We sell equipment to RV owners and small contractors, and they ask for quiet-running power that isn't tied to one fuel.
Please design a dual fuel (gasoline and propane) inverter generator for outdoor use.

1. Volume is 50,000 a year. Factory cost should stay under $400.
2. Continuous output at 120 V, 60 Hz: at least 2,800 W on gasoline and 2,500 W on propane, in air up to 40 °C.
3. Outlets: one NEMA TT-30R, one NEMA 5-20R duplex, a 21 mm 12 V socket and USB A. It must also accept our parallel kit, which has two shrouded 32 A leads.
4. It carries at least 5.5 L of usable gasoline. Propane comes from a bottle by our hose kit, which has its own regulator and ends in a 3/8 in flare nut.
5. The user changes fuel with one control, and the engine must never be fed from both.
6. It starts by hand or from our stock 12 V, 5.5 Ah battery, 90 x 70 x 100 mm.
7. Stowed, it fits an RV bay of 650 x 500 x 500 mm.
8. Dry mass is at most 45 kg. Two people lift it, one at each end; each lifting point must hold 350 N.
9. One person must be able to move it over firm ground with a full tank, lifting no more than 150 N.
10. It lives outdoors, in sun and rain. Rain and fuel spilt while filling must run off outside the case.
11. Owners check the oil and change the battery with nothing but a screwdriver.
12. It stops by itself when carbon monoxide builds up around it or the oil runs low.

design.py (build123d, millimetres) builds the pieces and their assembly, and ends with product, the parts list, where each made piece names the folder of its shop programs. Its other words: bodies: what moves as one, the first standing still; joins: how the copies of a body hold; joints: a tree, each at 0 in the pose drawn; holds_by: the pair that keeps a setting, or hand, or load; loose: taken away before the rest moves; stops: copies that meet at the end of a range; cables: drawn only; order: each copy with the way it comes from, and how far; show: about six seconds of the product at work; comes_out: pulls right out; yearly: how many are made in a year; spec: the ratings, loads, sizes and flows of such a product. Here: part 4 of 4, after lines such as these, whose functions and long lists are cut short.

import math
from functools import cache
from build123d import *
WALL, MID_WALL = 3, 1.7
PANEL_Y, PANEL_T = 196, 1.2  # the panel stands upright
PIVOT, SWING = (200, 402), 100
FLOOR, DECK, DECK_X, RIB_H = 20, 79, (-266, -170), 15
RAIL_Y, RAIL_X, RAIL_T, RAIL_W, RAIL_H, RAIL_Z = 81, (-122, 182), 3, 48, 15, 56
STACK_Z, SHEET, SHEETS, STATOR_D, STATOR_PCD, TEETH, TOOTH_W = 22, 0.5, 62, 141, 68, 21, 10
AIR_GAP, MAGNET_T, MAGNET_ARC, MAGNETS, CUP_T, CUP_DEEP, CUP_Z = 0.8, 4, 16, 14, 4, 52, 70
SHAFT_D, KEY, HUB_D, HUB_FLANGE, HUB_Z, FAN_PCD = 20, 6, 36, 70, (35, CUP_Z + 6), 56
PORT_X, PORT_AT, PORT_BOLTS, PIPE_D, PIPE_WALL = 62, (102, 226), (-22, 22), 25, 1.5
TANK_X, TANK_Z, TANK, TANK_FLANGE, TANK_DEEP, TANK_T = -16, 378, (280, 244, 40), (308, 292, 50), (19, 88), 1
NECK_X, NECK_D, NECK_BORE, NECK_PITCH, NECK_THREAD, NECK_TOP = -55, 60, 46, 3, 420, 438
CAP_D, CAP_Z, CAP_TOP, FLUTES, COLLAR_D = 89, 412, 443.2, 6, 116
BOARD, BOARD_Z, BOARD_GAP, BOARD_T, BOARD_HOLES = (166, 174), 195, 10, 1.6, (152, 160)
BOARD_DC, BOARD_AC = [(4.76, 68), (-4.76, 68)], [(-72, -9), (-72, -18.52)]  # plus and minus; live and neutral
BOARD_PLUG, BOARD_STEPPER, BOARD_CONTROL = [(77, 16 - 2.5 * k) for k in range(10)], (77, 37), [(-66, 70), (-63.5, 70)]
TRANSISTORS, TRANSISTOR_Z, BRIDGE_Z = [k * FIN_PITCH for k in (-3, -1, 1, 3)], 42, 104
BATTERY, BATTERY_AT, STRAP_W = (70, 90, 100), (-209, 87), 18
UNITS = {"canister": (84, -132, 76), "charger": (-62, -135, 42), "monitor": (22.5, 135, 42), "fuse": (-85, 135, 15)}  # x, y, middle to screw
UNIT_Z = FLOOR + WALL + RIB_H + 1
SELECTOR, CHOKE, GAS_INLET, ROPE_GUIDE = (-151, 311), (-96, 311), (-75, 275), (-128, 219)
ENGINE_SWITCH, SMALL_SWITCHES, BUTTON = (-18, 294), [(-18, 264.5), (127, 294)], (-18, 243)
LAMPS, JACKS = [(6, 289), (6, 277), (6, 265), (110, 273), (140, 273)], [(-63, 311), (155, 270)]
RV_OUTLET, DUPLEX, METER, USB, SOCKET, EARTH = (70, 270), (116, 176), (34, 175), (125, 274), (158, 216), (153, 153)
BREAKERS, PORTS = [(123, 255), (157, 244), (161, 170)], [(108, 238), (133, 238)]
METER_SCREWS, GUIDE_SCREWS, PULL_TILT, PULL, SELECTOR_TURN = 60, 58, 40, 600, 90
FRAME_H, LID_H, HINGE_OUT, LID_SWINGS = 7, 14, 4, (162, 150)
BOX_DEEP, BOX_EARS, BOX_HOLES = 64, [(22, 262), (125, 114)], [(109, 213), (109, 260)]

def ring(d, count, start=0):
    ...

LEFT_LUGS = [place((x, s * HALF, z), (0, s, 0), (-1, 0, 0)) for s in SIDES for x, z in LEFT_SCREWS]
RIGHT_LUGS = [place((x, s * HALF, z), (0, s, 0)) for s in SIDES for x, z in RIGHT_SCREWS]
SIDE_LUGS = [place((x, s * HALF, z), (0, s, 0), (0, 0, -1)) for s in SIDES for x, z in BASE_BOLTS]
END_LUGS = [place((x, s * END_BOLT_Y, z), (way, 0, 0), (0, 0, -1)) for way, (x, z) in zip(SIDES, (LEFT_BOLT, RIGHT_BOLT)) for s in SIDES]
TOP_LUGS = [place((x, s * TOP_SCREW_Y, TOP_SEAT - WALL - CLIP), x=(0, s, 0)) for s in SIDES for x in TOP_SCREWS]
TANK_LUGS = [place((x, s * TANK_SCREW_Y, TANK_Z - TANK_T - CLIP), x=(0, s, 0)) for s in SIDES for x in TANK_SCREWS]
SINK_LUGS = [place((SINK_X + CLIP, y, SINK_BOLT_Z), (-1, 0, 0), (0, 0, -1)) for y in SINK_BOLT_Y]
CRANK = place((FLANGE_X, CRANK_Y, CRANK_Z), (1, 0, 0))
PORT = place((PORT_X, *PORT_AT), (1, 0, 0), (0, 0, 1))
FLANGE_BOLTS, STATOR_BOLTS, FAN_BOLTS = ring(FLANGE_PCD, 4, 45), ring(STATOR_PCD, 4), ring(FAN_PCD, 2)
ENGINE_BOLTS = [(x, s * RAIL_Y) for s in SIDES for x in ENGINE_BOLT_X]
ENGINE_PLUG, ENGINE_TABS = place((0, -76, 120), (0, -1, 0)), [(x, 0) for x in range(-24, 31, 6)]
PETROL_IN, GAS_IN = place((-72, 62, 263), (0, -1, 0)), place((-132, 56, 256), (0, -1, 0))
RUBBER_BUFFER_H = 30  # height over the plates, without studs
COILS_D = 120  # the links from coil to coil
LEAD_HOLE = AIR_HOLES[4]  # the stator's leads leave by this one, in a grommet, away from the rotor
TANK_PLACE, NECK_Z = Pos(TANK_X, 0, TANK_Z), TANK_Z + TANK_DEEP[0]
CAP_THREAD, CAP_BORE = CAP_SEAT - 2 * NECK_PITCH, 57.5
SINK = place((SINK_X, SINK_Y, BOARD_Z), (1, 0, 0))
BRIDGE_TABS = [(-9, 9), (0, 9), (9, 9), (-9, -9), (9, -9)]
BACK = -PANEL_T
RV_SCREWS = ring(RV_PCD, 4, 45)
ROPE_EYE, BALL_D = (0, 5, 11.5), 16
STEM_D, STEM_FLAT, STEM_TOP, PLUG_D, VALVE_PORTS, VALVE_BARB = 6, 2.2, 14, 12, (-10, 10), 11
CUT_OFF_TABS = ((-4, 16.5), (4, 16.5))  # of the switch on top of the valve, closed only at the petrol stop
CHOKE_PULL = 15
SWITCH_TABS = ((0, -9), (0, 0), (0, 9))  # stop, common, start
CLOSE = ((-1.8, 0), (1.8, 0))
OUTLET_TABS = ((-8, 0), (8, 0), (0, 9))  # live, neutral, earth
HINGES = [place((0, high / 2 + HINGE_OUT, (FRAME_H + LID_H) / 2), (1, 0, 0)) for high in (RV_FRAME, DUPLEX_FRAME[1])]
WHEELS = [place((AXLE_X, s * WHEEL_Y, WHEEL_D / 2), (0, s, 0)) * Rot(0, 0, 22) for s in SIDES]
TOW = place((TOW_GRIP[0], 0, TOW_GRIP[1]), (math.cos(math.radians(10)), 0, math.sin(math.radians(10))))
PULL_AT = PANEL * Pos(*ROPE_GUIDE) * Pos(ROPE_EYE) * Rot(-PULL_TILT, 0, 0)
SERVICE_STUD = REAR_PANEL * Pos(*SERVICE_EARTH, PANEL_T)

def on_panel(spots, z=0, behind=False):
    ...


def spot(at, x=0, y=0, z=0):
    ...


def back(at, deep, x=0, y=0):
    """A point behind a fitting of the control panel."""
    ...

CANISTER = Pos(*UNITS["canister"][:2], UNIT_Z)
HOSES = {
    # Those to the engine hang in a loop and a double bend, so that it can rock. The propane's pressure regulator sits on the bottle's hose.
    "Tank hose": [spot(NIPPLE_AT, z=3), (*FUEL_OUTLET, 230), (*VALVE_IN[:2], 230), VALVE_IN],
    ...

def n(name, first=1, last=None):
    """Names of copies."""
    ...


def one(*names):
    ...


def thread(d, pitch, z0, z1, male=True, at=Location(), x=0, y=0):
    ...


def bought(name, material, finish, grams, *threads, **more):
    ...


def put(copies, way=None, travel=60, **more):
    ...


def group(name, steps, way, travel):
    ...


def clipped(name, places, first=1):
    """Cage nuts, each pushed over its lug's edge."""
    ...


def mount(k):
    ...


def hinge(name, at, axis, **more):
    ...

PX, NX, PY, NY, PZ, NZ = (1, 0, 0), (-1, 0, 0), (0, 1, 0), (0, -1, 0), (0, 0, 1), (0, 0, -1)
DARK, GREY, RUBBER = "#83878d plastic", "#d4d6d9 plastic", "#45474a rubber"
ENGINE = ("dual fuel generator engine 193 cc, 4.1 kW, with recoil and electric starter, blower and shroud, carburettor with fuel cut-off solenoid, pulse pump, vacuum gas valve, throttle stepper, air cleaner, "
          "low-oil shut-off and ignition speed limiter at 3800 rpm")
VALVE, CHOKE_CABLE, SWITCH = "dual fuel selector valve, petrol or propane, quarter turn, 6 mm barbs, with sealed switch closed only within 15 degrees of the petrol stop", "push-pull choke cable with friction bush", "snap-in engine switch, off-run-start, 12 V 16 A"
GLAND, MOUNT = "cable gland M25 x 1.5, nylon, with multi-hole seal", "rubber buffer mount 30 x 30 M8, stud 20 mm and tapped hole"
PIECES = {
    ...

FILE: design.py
    "Lead grommet": bought("push-in grommet 10 x 20, for a 4 mm wall, silicone", "silicone", RUBBER, 3),
    "Gas elbow": bought("brass elbow, M10x1 male taper to a beaded 6 mm hose tail, bore 4.5", "brass", "brass", 18, {**thread(10, 1, -13, -5), "taper": "1:16"}),
    "Mount stud plate": bought(MOUNT, "zinc steel", "zinc steel", 18.4, thread(8, 1.25, 0, -20)),
    "Mount rubber": bought(MOUNT, "rubber, 55 shore a", "black", 20.6, flexible=True),
    "Mount nut plate": bought(MOUNT, "zinc steel", "zinc steel", 13.7, thread(8, 1.25, RUBBER_BUFFER_H, RUBBER_BUFFER_H - 8, False)),

    "Engine": bought(ENGINE, "cast aluminium", "aluminium", 16000, *(thread(8, 1.25, 0, -16, False, CRANK, *at) for at in FLANGE_BOLTS), *(thread(6, 1, 0, -14, False, PORT, x) for x in PORT_BOLTS)),
    "Crankshaft": bought(ENGINE, "forged steel", "steel", 400, thread(14, 2, HUB_Z[1] - 2, HUB_Z[1] + 16)),
    "Stator winding": bought("enamelled copper wire 1.4 mm, class H, wound as main, 12 V charging and 20 V control windings, varnished", "copper wire", "copper", 600),
    "Magnet": bought("arc magnet 20 x 31 x 4, NdFeB N35SH", "NdFeB", "nickel", 19),
    "Spark arrester": bought("spark arrester screen 22 mm", "stainless steel", "stainless steel", 10),
    "Strainer": bought("fuel strainer basket 46 mm", "PA6", "white plastic", 12),
    "Transistor": bought("power MOSFET 300 V 88 A, insulated TO-247", "epoxy", "black plastic", 6),
    "Rectifier": bought("three-phase bridge rectifier 35 A 1000 V", "epoxy", "black plastic", 25),
    "Battery": bought("sealed lead-acid battery 12 V 5.5 Ah, 90 x 70 x 100", "ABS", "black plastic", 1700),
    "Battery fuse": bought("blade fuse holder with 10 A fuse", "PA66", "black plastic", 12),
    "Battery strap": bought("rubber battery strap 18 x 2", "rubber", RUBBER, 17, flexible=True),
    "Canister": bought("carbon canister 200 cc", "PA6", "black plastic", 160),
    "Charger": bought("regulator-rectifier 12 V 10 A", "aluminium", "aluminium", 120),
    "CO sensor": bought("carbon monoxide shut-off module 12 V", "ABS", "black plastic", 60),
    "Fuel valve": bought(VALVE, "brass", "brass", 90, thread(12, 1, BACK, 6.3)),
    "Valve plug": bought(VALVE, "brass", "brass", 15, thread(3, 0.5, STEM_TOP, STEM_TOP - 8, False)),
    "Choke cable": bought(CHOKE_CABLE, "PA6", GREY, 30, thread(12, 1, 0, -12)),
    "Choke pull": bought(CHOKE_CABLE, "PA6", DARK, 8),
    "Gas inlet": bought("bulkhead fitting with two flats, 3/8 in male flare to M10x1 female", "brass", "brass", 45, thread(16, 1, 0, -12), thread(10, 1, -12, -3, False)),
    "Battery button": bought("panel push button 16 mm, latching, 12 V 10 A", "stainless steel", "stainless steel", 12, thread(16, 1, 0, -12)),
    "Engine switch": bought(SWITCH, "PA66", "black plastic", 9),
    "Engine switch rocker": bought(SWITCH, "PA66", "red plastic", 3),
    "Rocker switch": bought("snap-in rocker switch 24 x 17, 12 V 10 A", "PA66", "black plastic", 5),
    "Lamp": bought("snap-in LED indicator lamp 5 mm, 12 V", "PC", "green plastic", 1),
    "Charging jack": bought("DC charging socket 5.5 x 2.1, M8, 12 V", "brass", "nickel", 6, thread(8, 0.75, 0, -10)),
    **{name: bought("push-to-reset thermal circuit breaker, " + rating, "bakelite", "black plastic", 20, thread(10, 0.75, BACK, 8))
       for name, rating in (("Breaker", "20 A 125 V AC"), ("DC breaker", "10 A 32 V DC"), ("RV breaker", "30 A 125 V AC"))},
    "Parallel port": bought("shrouded safety socket 32 A 1000 V", "PA66", "black plastic", 8, thread(12, 1, 0, -14)),
    "USB socket": bought("snap-in USB charger socket, 12 V to 5 V 2.1 A", "PC", "black plastic", 8),
    "DC socket": bought("snap-in accessory socket 12 V 10 A", "PA66", "black plastic", 20),
    "Meter": bought("panel meter for volts, hertz and hours, 120 V", "ABS", GREY, 45),
    "RV outlet": bought("receptacle NEMA TT-30R, 30 A 125 V", "PA66", "black plastic", 110, *(thread(3, 0.5, BACK, BACK - 8, False, Location(), *at) for at in RV_SCREWS)),
    "Duplex outlet": bought("duplex receptacle NEMA 5-20R, 20 A 125 V", "PA66", "black plastic", 75, thread(3, 0.5, BACK, -11, False))}
PIECES["Filler neck"]["threads"] = [thread(NECK_D, NECK_PITCH, NECK_THREAD - NECK_Z, NECK_TOP - NECK_Z)]
PIECES["Fuel cap"]["threads"] = [thread(NECK_D, NECK_PITCH, NECK_THREAD - CAP_Z - 1, CAP_THREAD, False)]

DUST_CAPS = dict(zip(one("Gas inlet cap", "USB cover", "DC socket cover") + n("Port cover", 1, 2), [GAS_INLET, USB, SOCKET, *PORTS]))
LAMINATIONS, MAGNET_COPIES, LINERS = n("Stator lamination", 1, SHEETS), n("Magnet", 1, MAGNETS), n("Slot liner", 1, TEETH)
BARBS = one("Nipple", "Fuel valve", "Fuel valve", "Engine", "Gas elbow", "Fuel valve", "Fuel valve", "Engine", "Roll-over valve", "Canister")
JOINS = [
    *([a, b, "weld"] for a, b in [
        ("Axle-1", "Axle tab-1"), ("Axle-1", "Axle tab-2"), one("Rotor hub", "Rotor cup"), one("Tank top", "Tank bottom"), one("Tank top", "Filler neck"), one("Tank bottom", "Nipple"),
        one("Muffler inlet pan", "Muffler baffle"), one("Muffler outlet pan", "Muffler baffle"), one("Muffler inlet pan", "Header pipe"), one("Muffler outlet pan", "Muffler guard"),
        *(("Muffler inlet pan-1", c) for c in n("Muffler stud", 1, 3)), one("Heat shield", "Air duct"), one("Heat shield", "Muffler stay"),
        one("Header pipe", "Exhaust flange"), one("Muffler outlet pan", "Tail pipe"), one("Tail pipe", "Tail flange"), ("Service panel-1", "Weld stud-5"),
        *(("Control panel-1", c) for c in n("Weld stud", 1, 4))]),
    *([f"{name}-{k}", f"Wheel-{k}", how] for name, how in (("Tyre", "overmould"), ("Wheel cap", "snap")) for k in (1, 2)),
    *([a, b, "press"] for a, b in [
        *((f"{a}-{k}", f"{b}-{k}") for a, b in (("Switch boot", "Rocker switch"), ("Breaker boot", "Panel nut M10")) for k in (1, 2)), ("Breaker boot-3", "Panel nut M10-3"),
        one("Hinge pin", "RV outlet frame"), ("Hinge pin-2", "Duplex frame-1"), one("Spill collar", "Filler neck"), one("Vent grommet", "Tank top"), one("Roll-over valve", "Vent grommet"),
        one("Lead grommet", "Inner alternator cover"),
        one("Grille seal", "Heat shield"), one("Alternator sleeve", "Outer alternator cover"), *((c, "Rear cover-1") for c in n("Service insert", 1, 4)),
        one("Cap gasket", "Fuel cap"), one("Rope button", "Starter grip"), one("Engine switch boot", "Engine switch"), *((one(*HOSES)[k // 2], barb_on) for k, barb_on in enumerate(BARBS))]),
    *([f"Hose clip-{k + 1}", one(*HOSES)[k // 2], "clamp"] for k in range(len(BARBS))),
    *([c, "Control panel-1", "snap"] for c in one("Engine switch", "USB socket", "DC socket") + n("Rocker switch", 1, 2) + n("Lamp", 1, 5)),
    *([c, "Rotor cup-1", "glue"] for c in MAGNET_COPIES), [*one("Tank insulation", "Tank bottom"), "glue"], [*one("Strainer", "Filler neck"), "rests"],
    *([c, "Inverter board-1", "solder"] for c in n("Transistor", 1, 4)),
    *(["Stator winding-1", c, "tie"] for c in n("Stator end plate", 1, 2)), *([c, "Stator winding-1", "glue"] for c in LINERS),  # by the varnish
    [*one("Potting", "Heat sink"), "glue"], [*one("Drain cover", "Base"), "snap"],
    [*one("Battery strap", "Battery"), "tie"], [*one("Battery strap", "Base"), "tie"]]  # the strap is stretched round and buckled

ORDER = [
    put("Base-1"), *clipped("Cage nut M6", SIDE_LUGS + END_LUGS), *clipped("Cage nut M6", SINK_LUGS, 13), put("Drain cover-1", NZ),
    *group("axle", [put("Axle-1"), put(n("Axle tab", 1, 2), PZ)], NZ, 90), put(n("Foot", 1, 2), NZ), put(n("Chassis bolt", 1, 6), NZ, 90), put(n("Chassis nut", 1, 6), PZ, 90),
    *(step for k, way in ((1, NY), (2, PY)) for step in [
        put(n("Wheel washer", k), way), *group(f"wheel {k}", [put(n("Wheel", k)), put(n("Tyre", k), way)], way, 60), *(put(n(name, k), way) for name in ("Wheel shim", "Circlip", "Wheel cap"))]),
    *group("power unit", [
        put("Engine-1, Crankshaft-1"),
        *(step for k, first, last in ((1, 1, 2), (2, 3, 3)) for step in group(f"support {k}", [put(n("Engine support", k)), *(mount(i) for i in range(first, last + 1)), put(n("Mount nut", first, last), PZ)], NZ, 60)),
        put(n("Engine bolt", 1, 4), NZ),
        *(put(n("Engine nut", k, k + 1), path=[[0, 0, 10.5], [0, y, 0]]) for k, y in ((1, -90), (3, 120))),
        put("Inner alternator cover-1", PX, 120), put(n("Alternator bolt", 1, 4), PX), put("Lead grommet-1", PX),
        *group("stator", [put(LAMINATIONS[:1]), *(put([c], PX, 10) for c in LAMINATIONS[1:]),
                          put("Stator end plate-1", NX), put("Stator end plate-2", PX), put(LINERS, PX), put("Stator winding-1", in_place="wound")], PX, 100),
        put(n("Stator bolt", 1, 4), PX, 80), put("Key-1", path=[[0, 3.7, 0], [80, 0, 0]]),
        *group("rotor", [put("Rotor cup-1"), put("Rotor hub-1", PX), put(MAGNET_COPIES, NX)], PX, 100),
        put("Rotor nut-1", PX), put("Fan-1", PX), put(n("Fan screw", 1, 2), PX), put("Outer alternator cover-1", PX, 110), put(n("Alternator screw", 1, 3), PX, 120), put("Exhaust gasket-1", PX),
        *group("muffler", [put("Muffler inlet pan-1"), put(n("Muffler stud", 1, 3), NX), put("Header pipe-1", NX), put("Exhaust flange-1", NX), put("Muffler baffle-1", PX),
                           *group("outlet", [put("Muffler outlet pan-1"), put("Tail pipe-1", PX), put("Muffler guard-1", PX), put("Tail flange-1", PX)], PX, 60),
                           *group("shield", [put("Heat shield-1"), put("Air duct-1, Muffler stay-1", NX)], NX, 200), put(n("Shield screw", 1, 3), NX, 120),
                           put("Spark arrester-1", PX), put(n("Arrester screw", 1, 2), PX)], PX, 200),
        put(n("Exhaust bolt", 1, 2), path=[[50, 0, 0], [0, 100, 0]]), put("Duct lid-1", PY), put(n("Duct screw", 1, 2), NZ, 20), put(n("Duct screw", 3, 4), PZ),
        mount(4), put("Mount nut-4", path=[[0, 0, 18], [0, 80, 0]]), put("Grille seal-1, Alternator sleeve-1", PX)], PZ, 200),
    put(n("Mount washer", 1, 4), NZ), put(n("Mount bolt", 1, 4), NZ),
    *group("inverter", [put("Heat sink-1"), put(n("Transistor", 1, 4) + ["Rectifier-1"], PX), put(n("Transistor screw", 1, 4) + ["Rectifier screw-1"], PX),
                        put("Inverter board-1", PX), put(n("Board screw", 1, 5), PX), put("Potting-1", in_place="poured")], PZ, 250),
    put(n("Inverter bolt", 1, 2), NX), put("Battery-1", PZ, 250), put("Battery strap-1", in_place="tied"),
    put("Canister-1, Charger-1", path=[[0, 0, 20], [0, -100, 0]]), put("CO sensor-1, Battery fuse-1", path=[[0, 0, 20], [0, 100, 0]]),
    *(put(n("Unit screw", k, k + 3), path=[[0, 0, 30], [0, y, 0]]) for k, y in ((1, -100), (5, 100))),
    *group("left end", [put("Left shell-1"), *clipped("Cage nut M5", LEFT_LUGS), put("Left grip-1", PX, 80), put(n("Grip screw", 1, 3), PX), put("Hatch-1", NX), put(n("Hatch screw", 1, 4), NX)], NX, 150),
    put(n("Cover bolt", 5, 6) + ["Inverter screw-1"], NX),
    *(step for k, name, way in ((0, "Front cover", NY), (2, "Rear cover", PY)) for step in [
        *group(name, [put(name + "-1"), *clipped("Cage nut M5", TOP_LUGS[k:k + 2], 9 + k), *clipped("Cage nut M6", TANK_LUGS[k:k + 2], 9 + k)], way, 120),
        put(n("Cover screw", 1 + k, 2 + k) + n("Cover bolt", 1 + k, 2 + k), way)]),
    *group("tank", [put("Tank top-1"), put("Filler neck-1", PZ), *group("sump", [put("Tank bottom-1"), put("Nipple-1", NZ)], NZ, 40), put("Tank insulation-1", NZ),
                    put("Vent grommet-1", PZ), put("Roll-over valve-1", PZ)], PZ, 200),
    put(n("Tank screw", 1, 4), PZ, 90),
    *group("control panel", [
        put("Control panel-1"), put(n("Weld stud", 1, 4), PY), put("Fuel valve-1, Valve plug-1", PY), put("Choke cable-1, Choke pull-1", NY), put("Engine switch-1, Engine switch rocker-1", NY),
        put(one("RV outlet", "Duplex outlet", "Earth bolt"), PY),
        put(one("Gas inlet", "Battery button", "USB socket", "DC socket", "Meter", "Rope guide", "Panel nut M12") + n("Rocker switch", 1, 2) + n("Lamp", 1, 5) + n("Charging jack", 1, 2) + n("Parallel port", 1, 2), NY),
        put(n("Fitting screw", 1, 4) + one("RV outlet frame", "Duplex frame", "Earth washer", "Selector knob"), NY),
        put(n("Panel nut M12", 2, 4) + n("Panel nut M16", 1, 2) + n("Panel nut M8", 1, 2) + n("Fitting nut", 1, 4) + n("Stud nut", 1, 2), PY),
        put(one("Breaker", "DC breaker", "RV breaker", "Gas elbow"), PY), put(n("Panel nut M10", 1, 3), NY),
        put(n("Outlet screw", 1, 5) + one("Earth nut", "Knob screw"), NY), put("Earth washer-2", NY), put("Earth nut-2", NY), put("RV outlet lid-1, Duplex lid-1", NY), put(n("Hinge pin", 1, 2), NX, 22),
        put(one("Gas inlet cap", "Engine switch boot", "USB cover", "DC socket cover") + n("Switch boot", 1, 2) + n("Breaker boot", 1, 3) + n("Port cover", 1, 2), NY),
        *group("box", [put("Control box-1"), put(n("Cable gland", 1, 2), PY), put(n("Gland nut", 1, 2), NY, 80)], PY, 80), put(n("Stud nut", 3, 4), PY, 80)], NY, 120),
    # The hoses are bent and pushed on while the panel hangs loose, and reach the engine by the service opening
    *(step for k, name in enumerate(one(*HOSES)) for step in [put([name], in_place="threaded"), put(n("Hose clip", 2 * k + 1, 2 * k + 2), along=name)]),
    put(n("Panel screw", 1, 6), NY), *group("starter grip", [put("Starter grip-1"), put("Rope button-1", PULL_AT.z_axis.direction)], NY, 60),
    put("Top shell-1", PZ, 150), put(n("Cover screw", 9, 12), PZ),
    *group("right end", [
        put("Right shell-1"), *clipped("Cage nut M5", RIGHT_LUGS, 5), put("Right grip-1, Muffler grille-1", NX, 150), put(n("Grip screw", 4, 6) + n("Grille screw", 1, 4), NX),
        *group("handle", [put("Outer tow grip-1"), put(n("Arm nut", 1, 2), -TOW.z_axis.direction), put("Inner tow grip-1", -TOW.z_axis.direction), put(n("Tow grip screw", 1, 3), -TOW.z_axis.direction),
                          put("Front arm-1", NY), put("Rear arm-1", PY), put("Arm bolt-1", NY), put("Arm bolt-2", PY)], PX, 150),
        *(step for k, name, s in ((1, "Front pivot bracket", 1), (2, "Rear pivot bracket", -1)) for step in [
            put(name + "-1", NX, 120), put(n("Pivot shim", k), NX), put(n("Pivot screw", k), (0, -s, 0)), put(n("Pivot nut", k), path=[[0, 12 * s, 0], [-80, 0, 0]])]),
        put(n("Bracket screw", 1, 2), PX), put(n("Bracket nut", 1, 2), NX, 100)], PX, 200),
    put(n("Cover screw", 5, 6), NY), put(n("Cover screw", 7, 8), PY), put(n("Cover bolt", 7, 8), PX),
    put(n("Service insert", 1, 4), PY), *group("service panel", [put("Service panel-1"), put("Weld stud-5", NY), put("Stud nut-5", NY)], PY, 60), put(n("Service screw", 1, 4), PY),
    put("Spill collar-1", PZ), put("Strainer-1", PZ, 90), *group("cap", [put("Fuel cap-1"), put("Cap gasket-1", NZ)], PZ, 60)]


# Wiring and pull cables

RED, BLUE, BLACK, WHITE, GREEN = (colour + " plastic" for colour in ("red", "blue", "black", "white", "green"))
BOX_Y, LANE_Y = BOX_DEEP - 10 - PANEL_Y, -134


def cable(finish, d, *route, last="frame"):
    spots = [Vector(*p) for p in route]
    ways = [max(b - a, c - b, key=abs).normalized() for a, b, c in zip(spots[:1] + spots, spots, spots[1:] + spots[-1:])]
    return {"d": d, "finish": finish, "through": [[body, [round(v, 1) for v in p], [round(v, 2) for v in way]] for body, p, way in zip(["frame"] * (len(spots) - 1) + [last], spots, ways)]}


def loom(finishes, d, starts, via, ends):
    """Wires side by side along one route."""
    return [cable(finish, d, a, *((x, y, z + k * d) for x, y, z in via), b) for k, (finish, a, b) in enumerate(zip(finishes, starts, ends))]


def link(finish, d, a, b):
    """A wire between two tabs behind the panel."""
    return cable(finish, d, a, *((p[0], BOX_Y, p[2]) for p in (a, b)), b)


def ends(at, deep, spots=((-3, 0), (3, 0))):
    return [back(at, deep + 6.5, *p) for p in spots]


def on_board(pads):
    return [spot(SINK, *p, BOARD_GAP + BOARD_T) for p in pads]


RV_L, RV_N, RV_E = ends(RV_OUTLET, 30, OUTLET_TABS)
DUPLEX_L, DUPLEX_N, DUPLEX_E = ends(DUPLEX, 24, OUTLET_TABS)
AC_BREAKER, DC_BREAKER, DC_SWITCH = ends(BREAKERS[0], 32), ends(BREAKERS[1], 32), ends(SMALL_SWITCHES[1], 14)
RV_BREAKER, VALVE_SWITCH = ends(BREAKERS[2], 32), ends(SELECTOR, 40, CUT_OFF_TABS)
SOCKET_TABS, USB_TABS, EARTH_STUD = ends(SOCKET, 36), ends(USB, 22), back(EARTH, 4)
COILS = [spot(CRANK, *ring(COILS_D, 1, angle)[0], STACK_Z - 8.5) for angle in range(158, 183, 4)]
BRIDGE = [spot(SINK * Pos(0, BRIDGE_Z), *p, 14.5) for p in BRIDGE_TABS]
CHARGER, SENSOR = ([spot(Pos(*UNITS[name][:2], UNIT_Z), x, 0, 30.5) for x in (-15, -5, 5, 15)] for name in ("charger", "monitor"))

POLES = [spot(Pos(*BATTERY_AT, DECK + WALL), 24, y, BATTERY[2] + 6.5) for y in (-32, 32)]
FUSE = [spot(Pos(*UNITS["fuse"][:2], UNIT_Z), x, 0, 26.5) for x in (-6, 6)]
IGNITION_TABS, BUTTON_TABS, JACK_TABS = ends(ENGINE_SWITCH, 16, SWITCH_TABS), ends(BUTTON, 20), ends(JACKS[0], 14, CLOSE)
STOP, START, RELAY, STARTER, GROUND, BOND, SHUT_OFF, STEPPER, LOW_OIL, CUT_OFF = (spot(ENGINE_PLUG, *p, 7.5) for p in ENGINE_TABS)
AC_WAY, DC_WAY = ([(x - 45, BOX_Y + 32, z), (x - 20, BOX_Y + 48, z), (x, BOX_Y + 44, z), (x, BOX_Y, z)] for x, z in BOX_HOLES)
COIL_WAY = [*(spot(CRANK * Pos(*LEAD_HOLE), 0, -3, z) for z in (9, -20)), (40, -104, 158), (0, LANE_Y + 4, 160)]
TO_INVERTER = COIL_WAY + [(-100, LANE_Y, 170), (-190, LANE_Y, 185), (-195, -120, 280)]
TO_PLUG, TO_CHARGER, TO_BOARD = [(0, LANE_Y, 150), (0, -100, 122)], [(-10, LANE_Y, 240), (-50, LANE_Y, 110)], [(-100, LANE_Y, 185), (-185, -120, 190), (-190, 5, 195)]
UNDER_ENGINE, TO_STARTER = [(-148, 85, 57), (-148, -105, 57), (-125, -118, 98)], [(-20, -114, 102)]
FROM_BATTERY, FROM_FUSE = [(-195, 140, 188), (-197, 156, 172), (-175, 148, 107), *UNDER_ENGINE], [(-110, 128, 90), *UNDER_ENGINE]
FROM_SENSOR = [(0, 135, 95), *FROM_FUSE]
CABLES = [
    # Power. The board reads the bridge's current: it trips at 30 A, stops a short at 73 A peak and has a 40 A fuse. The duplex has its 20 A breaker, and the TT-30R its 30 A one, after the point where the parallel ports join.
    *loom([BLUE] * 3, 3, COILS, TO_INVERTER, BRIDGE),  # three phases to the rectifier

    *loom([WHITE] * 2, 1.6, COILS[5:], TO_INVERTER, on_board(BOARD_CONTROL)),  # control winding
    *loom([RED, BLACK], 3, BRIDGE[:2:-1], [(-205, -68, 280)], on_board(BOARD_DC)),
    *loom([BLACK, WHITE], 4, on_board(BOARD_AC), [(-190, LANE_Y - 10, 165), (-10, LANE_Y - 12, 135), (60, LANE_Y - 16, 135), (62, -122, 180), *AC_WAY], [RV_BREAKER[0], RV_N]),
    link(BLACK, 4, RV_BREAKER[1], RV_L), link(BLACK, 3, RV_BREAKER[0], AC_BREAKER[0]), link(BLACK, 3, AC_BREAKER[1], DUPLEX_L), link(WHITE, 3, RV_N, DUPLEX_N),
    link(BLACK, 4, RV_BREAKER[0], ends(PORTS[0], 24)[0]), link(WHITE, 4, RV_N, ends(PORTS[1], 24)[0]),
    *loom([BLACK, WHITE], 2, ends(METER, 20), [(55, LANE_Y - 16, 185), *AC_WAY], [RV_BREAKER[0], RV_N]),
    # Earth: outlets, both panels, engine, heat sink and tank
    link(GREEN, 3, RV_E, EARTH_STUD), link(GREEN, 3, DUPLEX_E, EARTH_STUD), cable(GREEN, 3, BOND, *TO_PLUG[::-1], (35, LANE_Y + 2, 178), *AC_WAY, (EARTH[0], BOX_Y, EARTH[1]), EARTH_STUD),
    cable(GREEN, 3, spot(SERVICE_STUD, z=10), (55, 150, 88), (*ENGINE_BOLTS[-1], RAIL_Z + 21)),
    cable(GREEN, 3, spot(SINK_LUGS[0], z=-9), (-175, -122, 98), *TO_STARTER, BOND),
    cable(GREEN, 3, spot(TANK_LUGS[1], z=-9), (40, LANE_Y, 335), (-5, LANE_Y, 325), TO_CHARGER[0], *TO_PLUG, BOND),
    # 12 V. The battery reaches the charger's output by its fuse and the battery button; only the starter motor hangs on it directly.
    *loom([BLUE] * 2, 2, COILS[3:], COIL_WAY + [(-50, LANE_Y, 105)], CHARGER),  # charging winding
    *loom([RED, BLACK], 5, POLES, FROM_BATTERY + TO_STARTER, [STARTER, GROUND]),
    cable(RED, 2, POLES[0], *FROM_BATTERY[:3], (-95, 135, 88), FUSE[0]), cable(BLACK, 2, POLES[1], *FROM_BATTERY, (-50, LANE_Y, 102), CHARGER[3]),
    cable(RED, 2, FUSE[1], *FROM_FUSE, *TO_CHARGER[::-1], (-18, LANE_Y - 15, 243), BUTTON_TABS[0]), cable(RED, 2, BUTTON_TABS[1], (-12, LANE_Y - 15, 243), *TO_CHARGER, CHARGER[2]),
    link(RED, 1.6, JACK_TABS[0], BUTTON_TABS[0]), link(BLACK, 1.6, JACK_TABS[1], IGNITION_TABS[1]),
    *loom([RED, BLACK], 2, CHARGER[2:], TO_CHARGER[::-1] + DC_WAY, [DC_BREAKER[0], SOCKET_TABS[1]]),
    link(RED, 2, DC_BREAKER[1], DC_SWITCH[0]), link(RED, 2, DC_SWITCH[1], SOCKET_TABS[0]),
    *(link(finish, 1.6, a, b) for unit_tabs in (USB_TABS, ends(JACKS[1], 14, CLOSE)) for finish, a, b in zip((RED, BLACK), unit_tabs, SOCKET_TABS)),
    # The switch on the fuel valve feeds the carburettor's solenoid at the petrol stop only
    link(RED, 1.6, BUTTON_TABS[1], VALVE_SWITCH[0]),
    cable(RED, 1.6, VALVE_SWITCH[1], (VALVE_SWITCH[1][0], BOX_Y, VALVE_SWITCH[1][2]), (-18, LANE_Y, 280), *TO_PLUG, CUT_OFF),
    # The engine switch grounds the ignition to stop, and the starter relay's coil to start
    *loom([BLUE, BLACK, WHITE], 2, IGNITION_TABS, [(-18, LANE_Y, 280), *TO_PLUG], [STOP, GROUND, START]), cable(RED, 2, CHARGER[2], (-55, LANE_Y, 102), *TO_STARTER, RELAY),
    *loom([RED, BLACK], 1.6, CHARGER[2:], (FROM_SENSOR + TO_CHARGER[1:])[::-1], SENSOR), cable(BLUE, 1.6, SENSOR[2], *FROM_SENSOR, *TO_STARTER, SHUT_OFF),
    *(wire for at in LAMPS[3:] for wire in loom([RED, BLACK], 1.6, ends(at, 14, CLOSE), (FROM_SENSOR + TO_CHARGER[::-1] + DC_WAY)[::-1], [SENSOR[3], SENSOR[1]])),
    # Lamps, economy switch and stepper run on the 12 V circuit; optocouplers on the board part them from the DC link
    *loom([RED, BLACK], 1.6, CHARGER[2:], [(-70, LANE_Y, 110), *TO_BOARD], on_board(BOARD_PLUG[8:])),
    *(wire for k, unit_tabs in enumerate([*(ends(at, 14, CLOSE) for at in LAMPS[:3]), ends(SMALL_SWITCHES[0], 14)])
      for wire in loom([RED, BLACK], 1.6, unit_tabs, [(-10, LANE_Y, 250), *TO_BOARD], on_board(BOARD_PLUG[2 * k:]))),
    cable(BLUE, 1.6, ends(LAMPS[2], 14, CLOSE)[1], (-10, LANE_Y, 250), *TO_PLUG, LOW_OIL),  # the engine lights the lowest lamp when it shuts off for lack of oil; the board only tests it
    cable(BLACK, 4, *on_board([BOARD_STEPPER]), *TO_BOARD[::-1], *TO_PLUG, STEPPER),
    cable(RUBBER, 4, back(CHOKE, 36), (-96, LANE_Y - 4, 290), (-96, -100, 278), (-96, 60, 277), (-96, 92, 266)),  # choke
    cable(RUBBER, 8, spot(CANISTER, 50, 0, 60), (115, LANE_Y, 112), (56, -122, 115), (52, -120, 235), (20, -40, 262), (-45, 40, 277), (-62, 88, 277), (-62, 100, 268)),
    cable("white fabric", 4, (-135, -70, 205), back(ROPE_GUIDE, 20, *ROPE_EYE[:2]), spot(PULL_AT, z=-BALL_D / 2 + 2), last="starter")]  # starter rope

product = {
    "name": "Dual fuel inverter generator, 3200 W",
    "yearly": 50000,
    "pieces": PIECES,
    "bodies": {
        "frame": [],
        "crank": one("Crankshaft", "Key", "Rotor hub", "Rotor cup", "Rotor nut", "Fan") + MAGNET_COPIES + n("Fan screw", 1, 2),
        "handle": one("Front arm", "Rear arm", "Outer tow grip", "Inner tow grip") + n("Tow grip screw", 1, 3) + n("Arm nut", 1, 2) + n("Arm bolt", 1, 2),
        "front wheel": one("Wheel", "Tyre", "Wheel cap"), "rear wheel": ["Wheel-2", "Tyre-2", "Wheel cap-2"],
        "selector": one("Valve plug", "Selector knob", "Knob screw"), "choke": ["Choke pull-1"], "engine switch": ["Engine switch rocker-1"], "starter": one("Starter grip", "Rope button"),
        "RV lid": ["RV outlet lid-1"], "duplex lid": ["Duplex lid-1"], "cap": one("Fuel cap", "Cap gasket"), **{cap: [cap] for cap in DUST_CAPS}},
    "joins": JOINS,
    "joints": [
        hinge("crank", spot(CRANK), PX), hinge("front wheel", spot(WHEELS[0]), PY), hinge("rear wheel", spot(WHEELS[1]), PY),  # it rolls once the handle lifts its feet
        hinge("handle", [PIVOT[0], 0, PIVOT[1]], NY, range=[0, SWING], holds_by="hand"),
        hinge("selector", back(SELECTOR, 0), NY, range=[0, SELECTOR_TURN], holds_by=one("Valve plug", "Fuel valve")),
        hinge("engine switch", back(ENGINE_SWITCH, -0.5), PX, range=[-12, 12], holds_by=one("Engine switch rocker", "Engine switch")),  # off, run, start
        *(hinge(name, spot(at * axle), NX, range=[0, swing], holds_by="hand") for name, at, axle, swing in zip(("RV lid", "duplex lid"), on_panel([RV_OUTLET, DUPLEX]), HINGES, LID_SWINGS)),
        {"name": "choke", "type": "slide", "on": "frame", "moves": "choke", "at": back(CHOKE, 0), "axis": list(NY), "range": [0, CHOKE_PULL], "holds_by": one("Choke pull", "Choke cable")},
        # The grip stays on its rope: the engine's reel stops it, winds it back and turns the crank by its pawls
        {"name": "starter", "type": "slide", "on": "frame", "moves": "starter", "at": spot(PULL_AT), "axis": list(NY), "range": [0, PULL], "comes_out": True, "holds_by": "hand"},
        # The gas inlet's and the DC socket's caps stay on their tethers
        *({"name": cap, "type": "slide", "on": "frame", "moves": cap, "at": back(at, 0), "axis": list(NY), "range": [0, 130], "loose": True} for cap, at in DUST_CAPS.items()),
        {"name": "cap", "type": "screw", "on": "frame", "moves": "cap", "at": [NECK_X, 0, CAP_Z], "axis": list(PZ), "pitch": NECK_PITCH, "range": [0, 1800], "comes_out": True}],
    "stops": [{"joint": "handle", "at": angle, "between": one("Front arm", "Right shell")} for angle in (0, SWING)],
    "cables": CABLES,
    "order": ORDER,
    "spec": {"volts": 120, "watts": 3200, "size": [570, 440, 450], "grams": 40500,
             "loads": [*({"on": grip, "newtons": 430, "way": list(PZ)} for grip in one("Left grip", "Right grip")), {"joint": "handle", "newtons": 250}],
             "flows": [{"of": "petrol", "bar": 0.02, "in": [NECK_X, 0, TANK_Z - 30], "out": spot(PETROL_IN, z=-10), "open": {"selector": 0}, "shut": {"selector": SELECTOR_TURN}, "bore": 3},
                       {"of": "propane gas", "bar": 0.03, "in": back(GAS_INLET, -12), "out": spot(GAS_IN, z=-10), "open": {"selector": SELECTOR_TURN}, "shut": {"selector": 0}, "bore": 4}]},
    "show": [{"move": {"selector": SELECTOR_TURN, "choke": CHOKE_PULL}, "seconds": 0.8}, {"move": {"starter": 450, "crank": 470}, "seconds": 0.7},
             {"move": {"starter": 0, "choke": 0, "crank": 1500}, "seconds": 0.7, "steady": True}, {"move": {"RV lid": 110, "duplex lid": 110, "crank": 3600}, "light": True, "seconds": 1.6, "steady": True},
             {"move": {"RV lid": 0, "duplex lid": 0, "engine switch": -12}, "seconds": 0.7}, {"move": {"handle": SWING}, "seconds": 1.5}]}
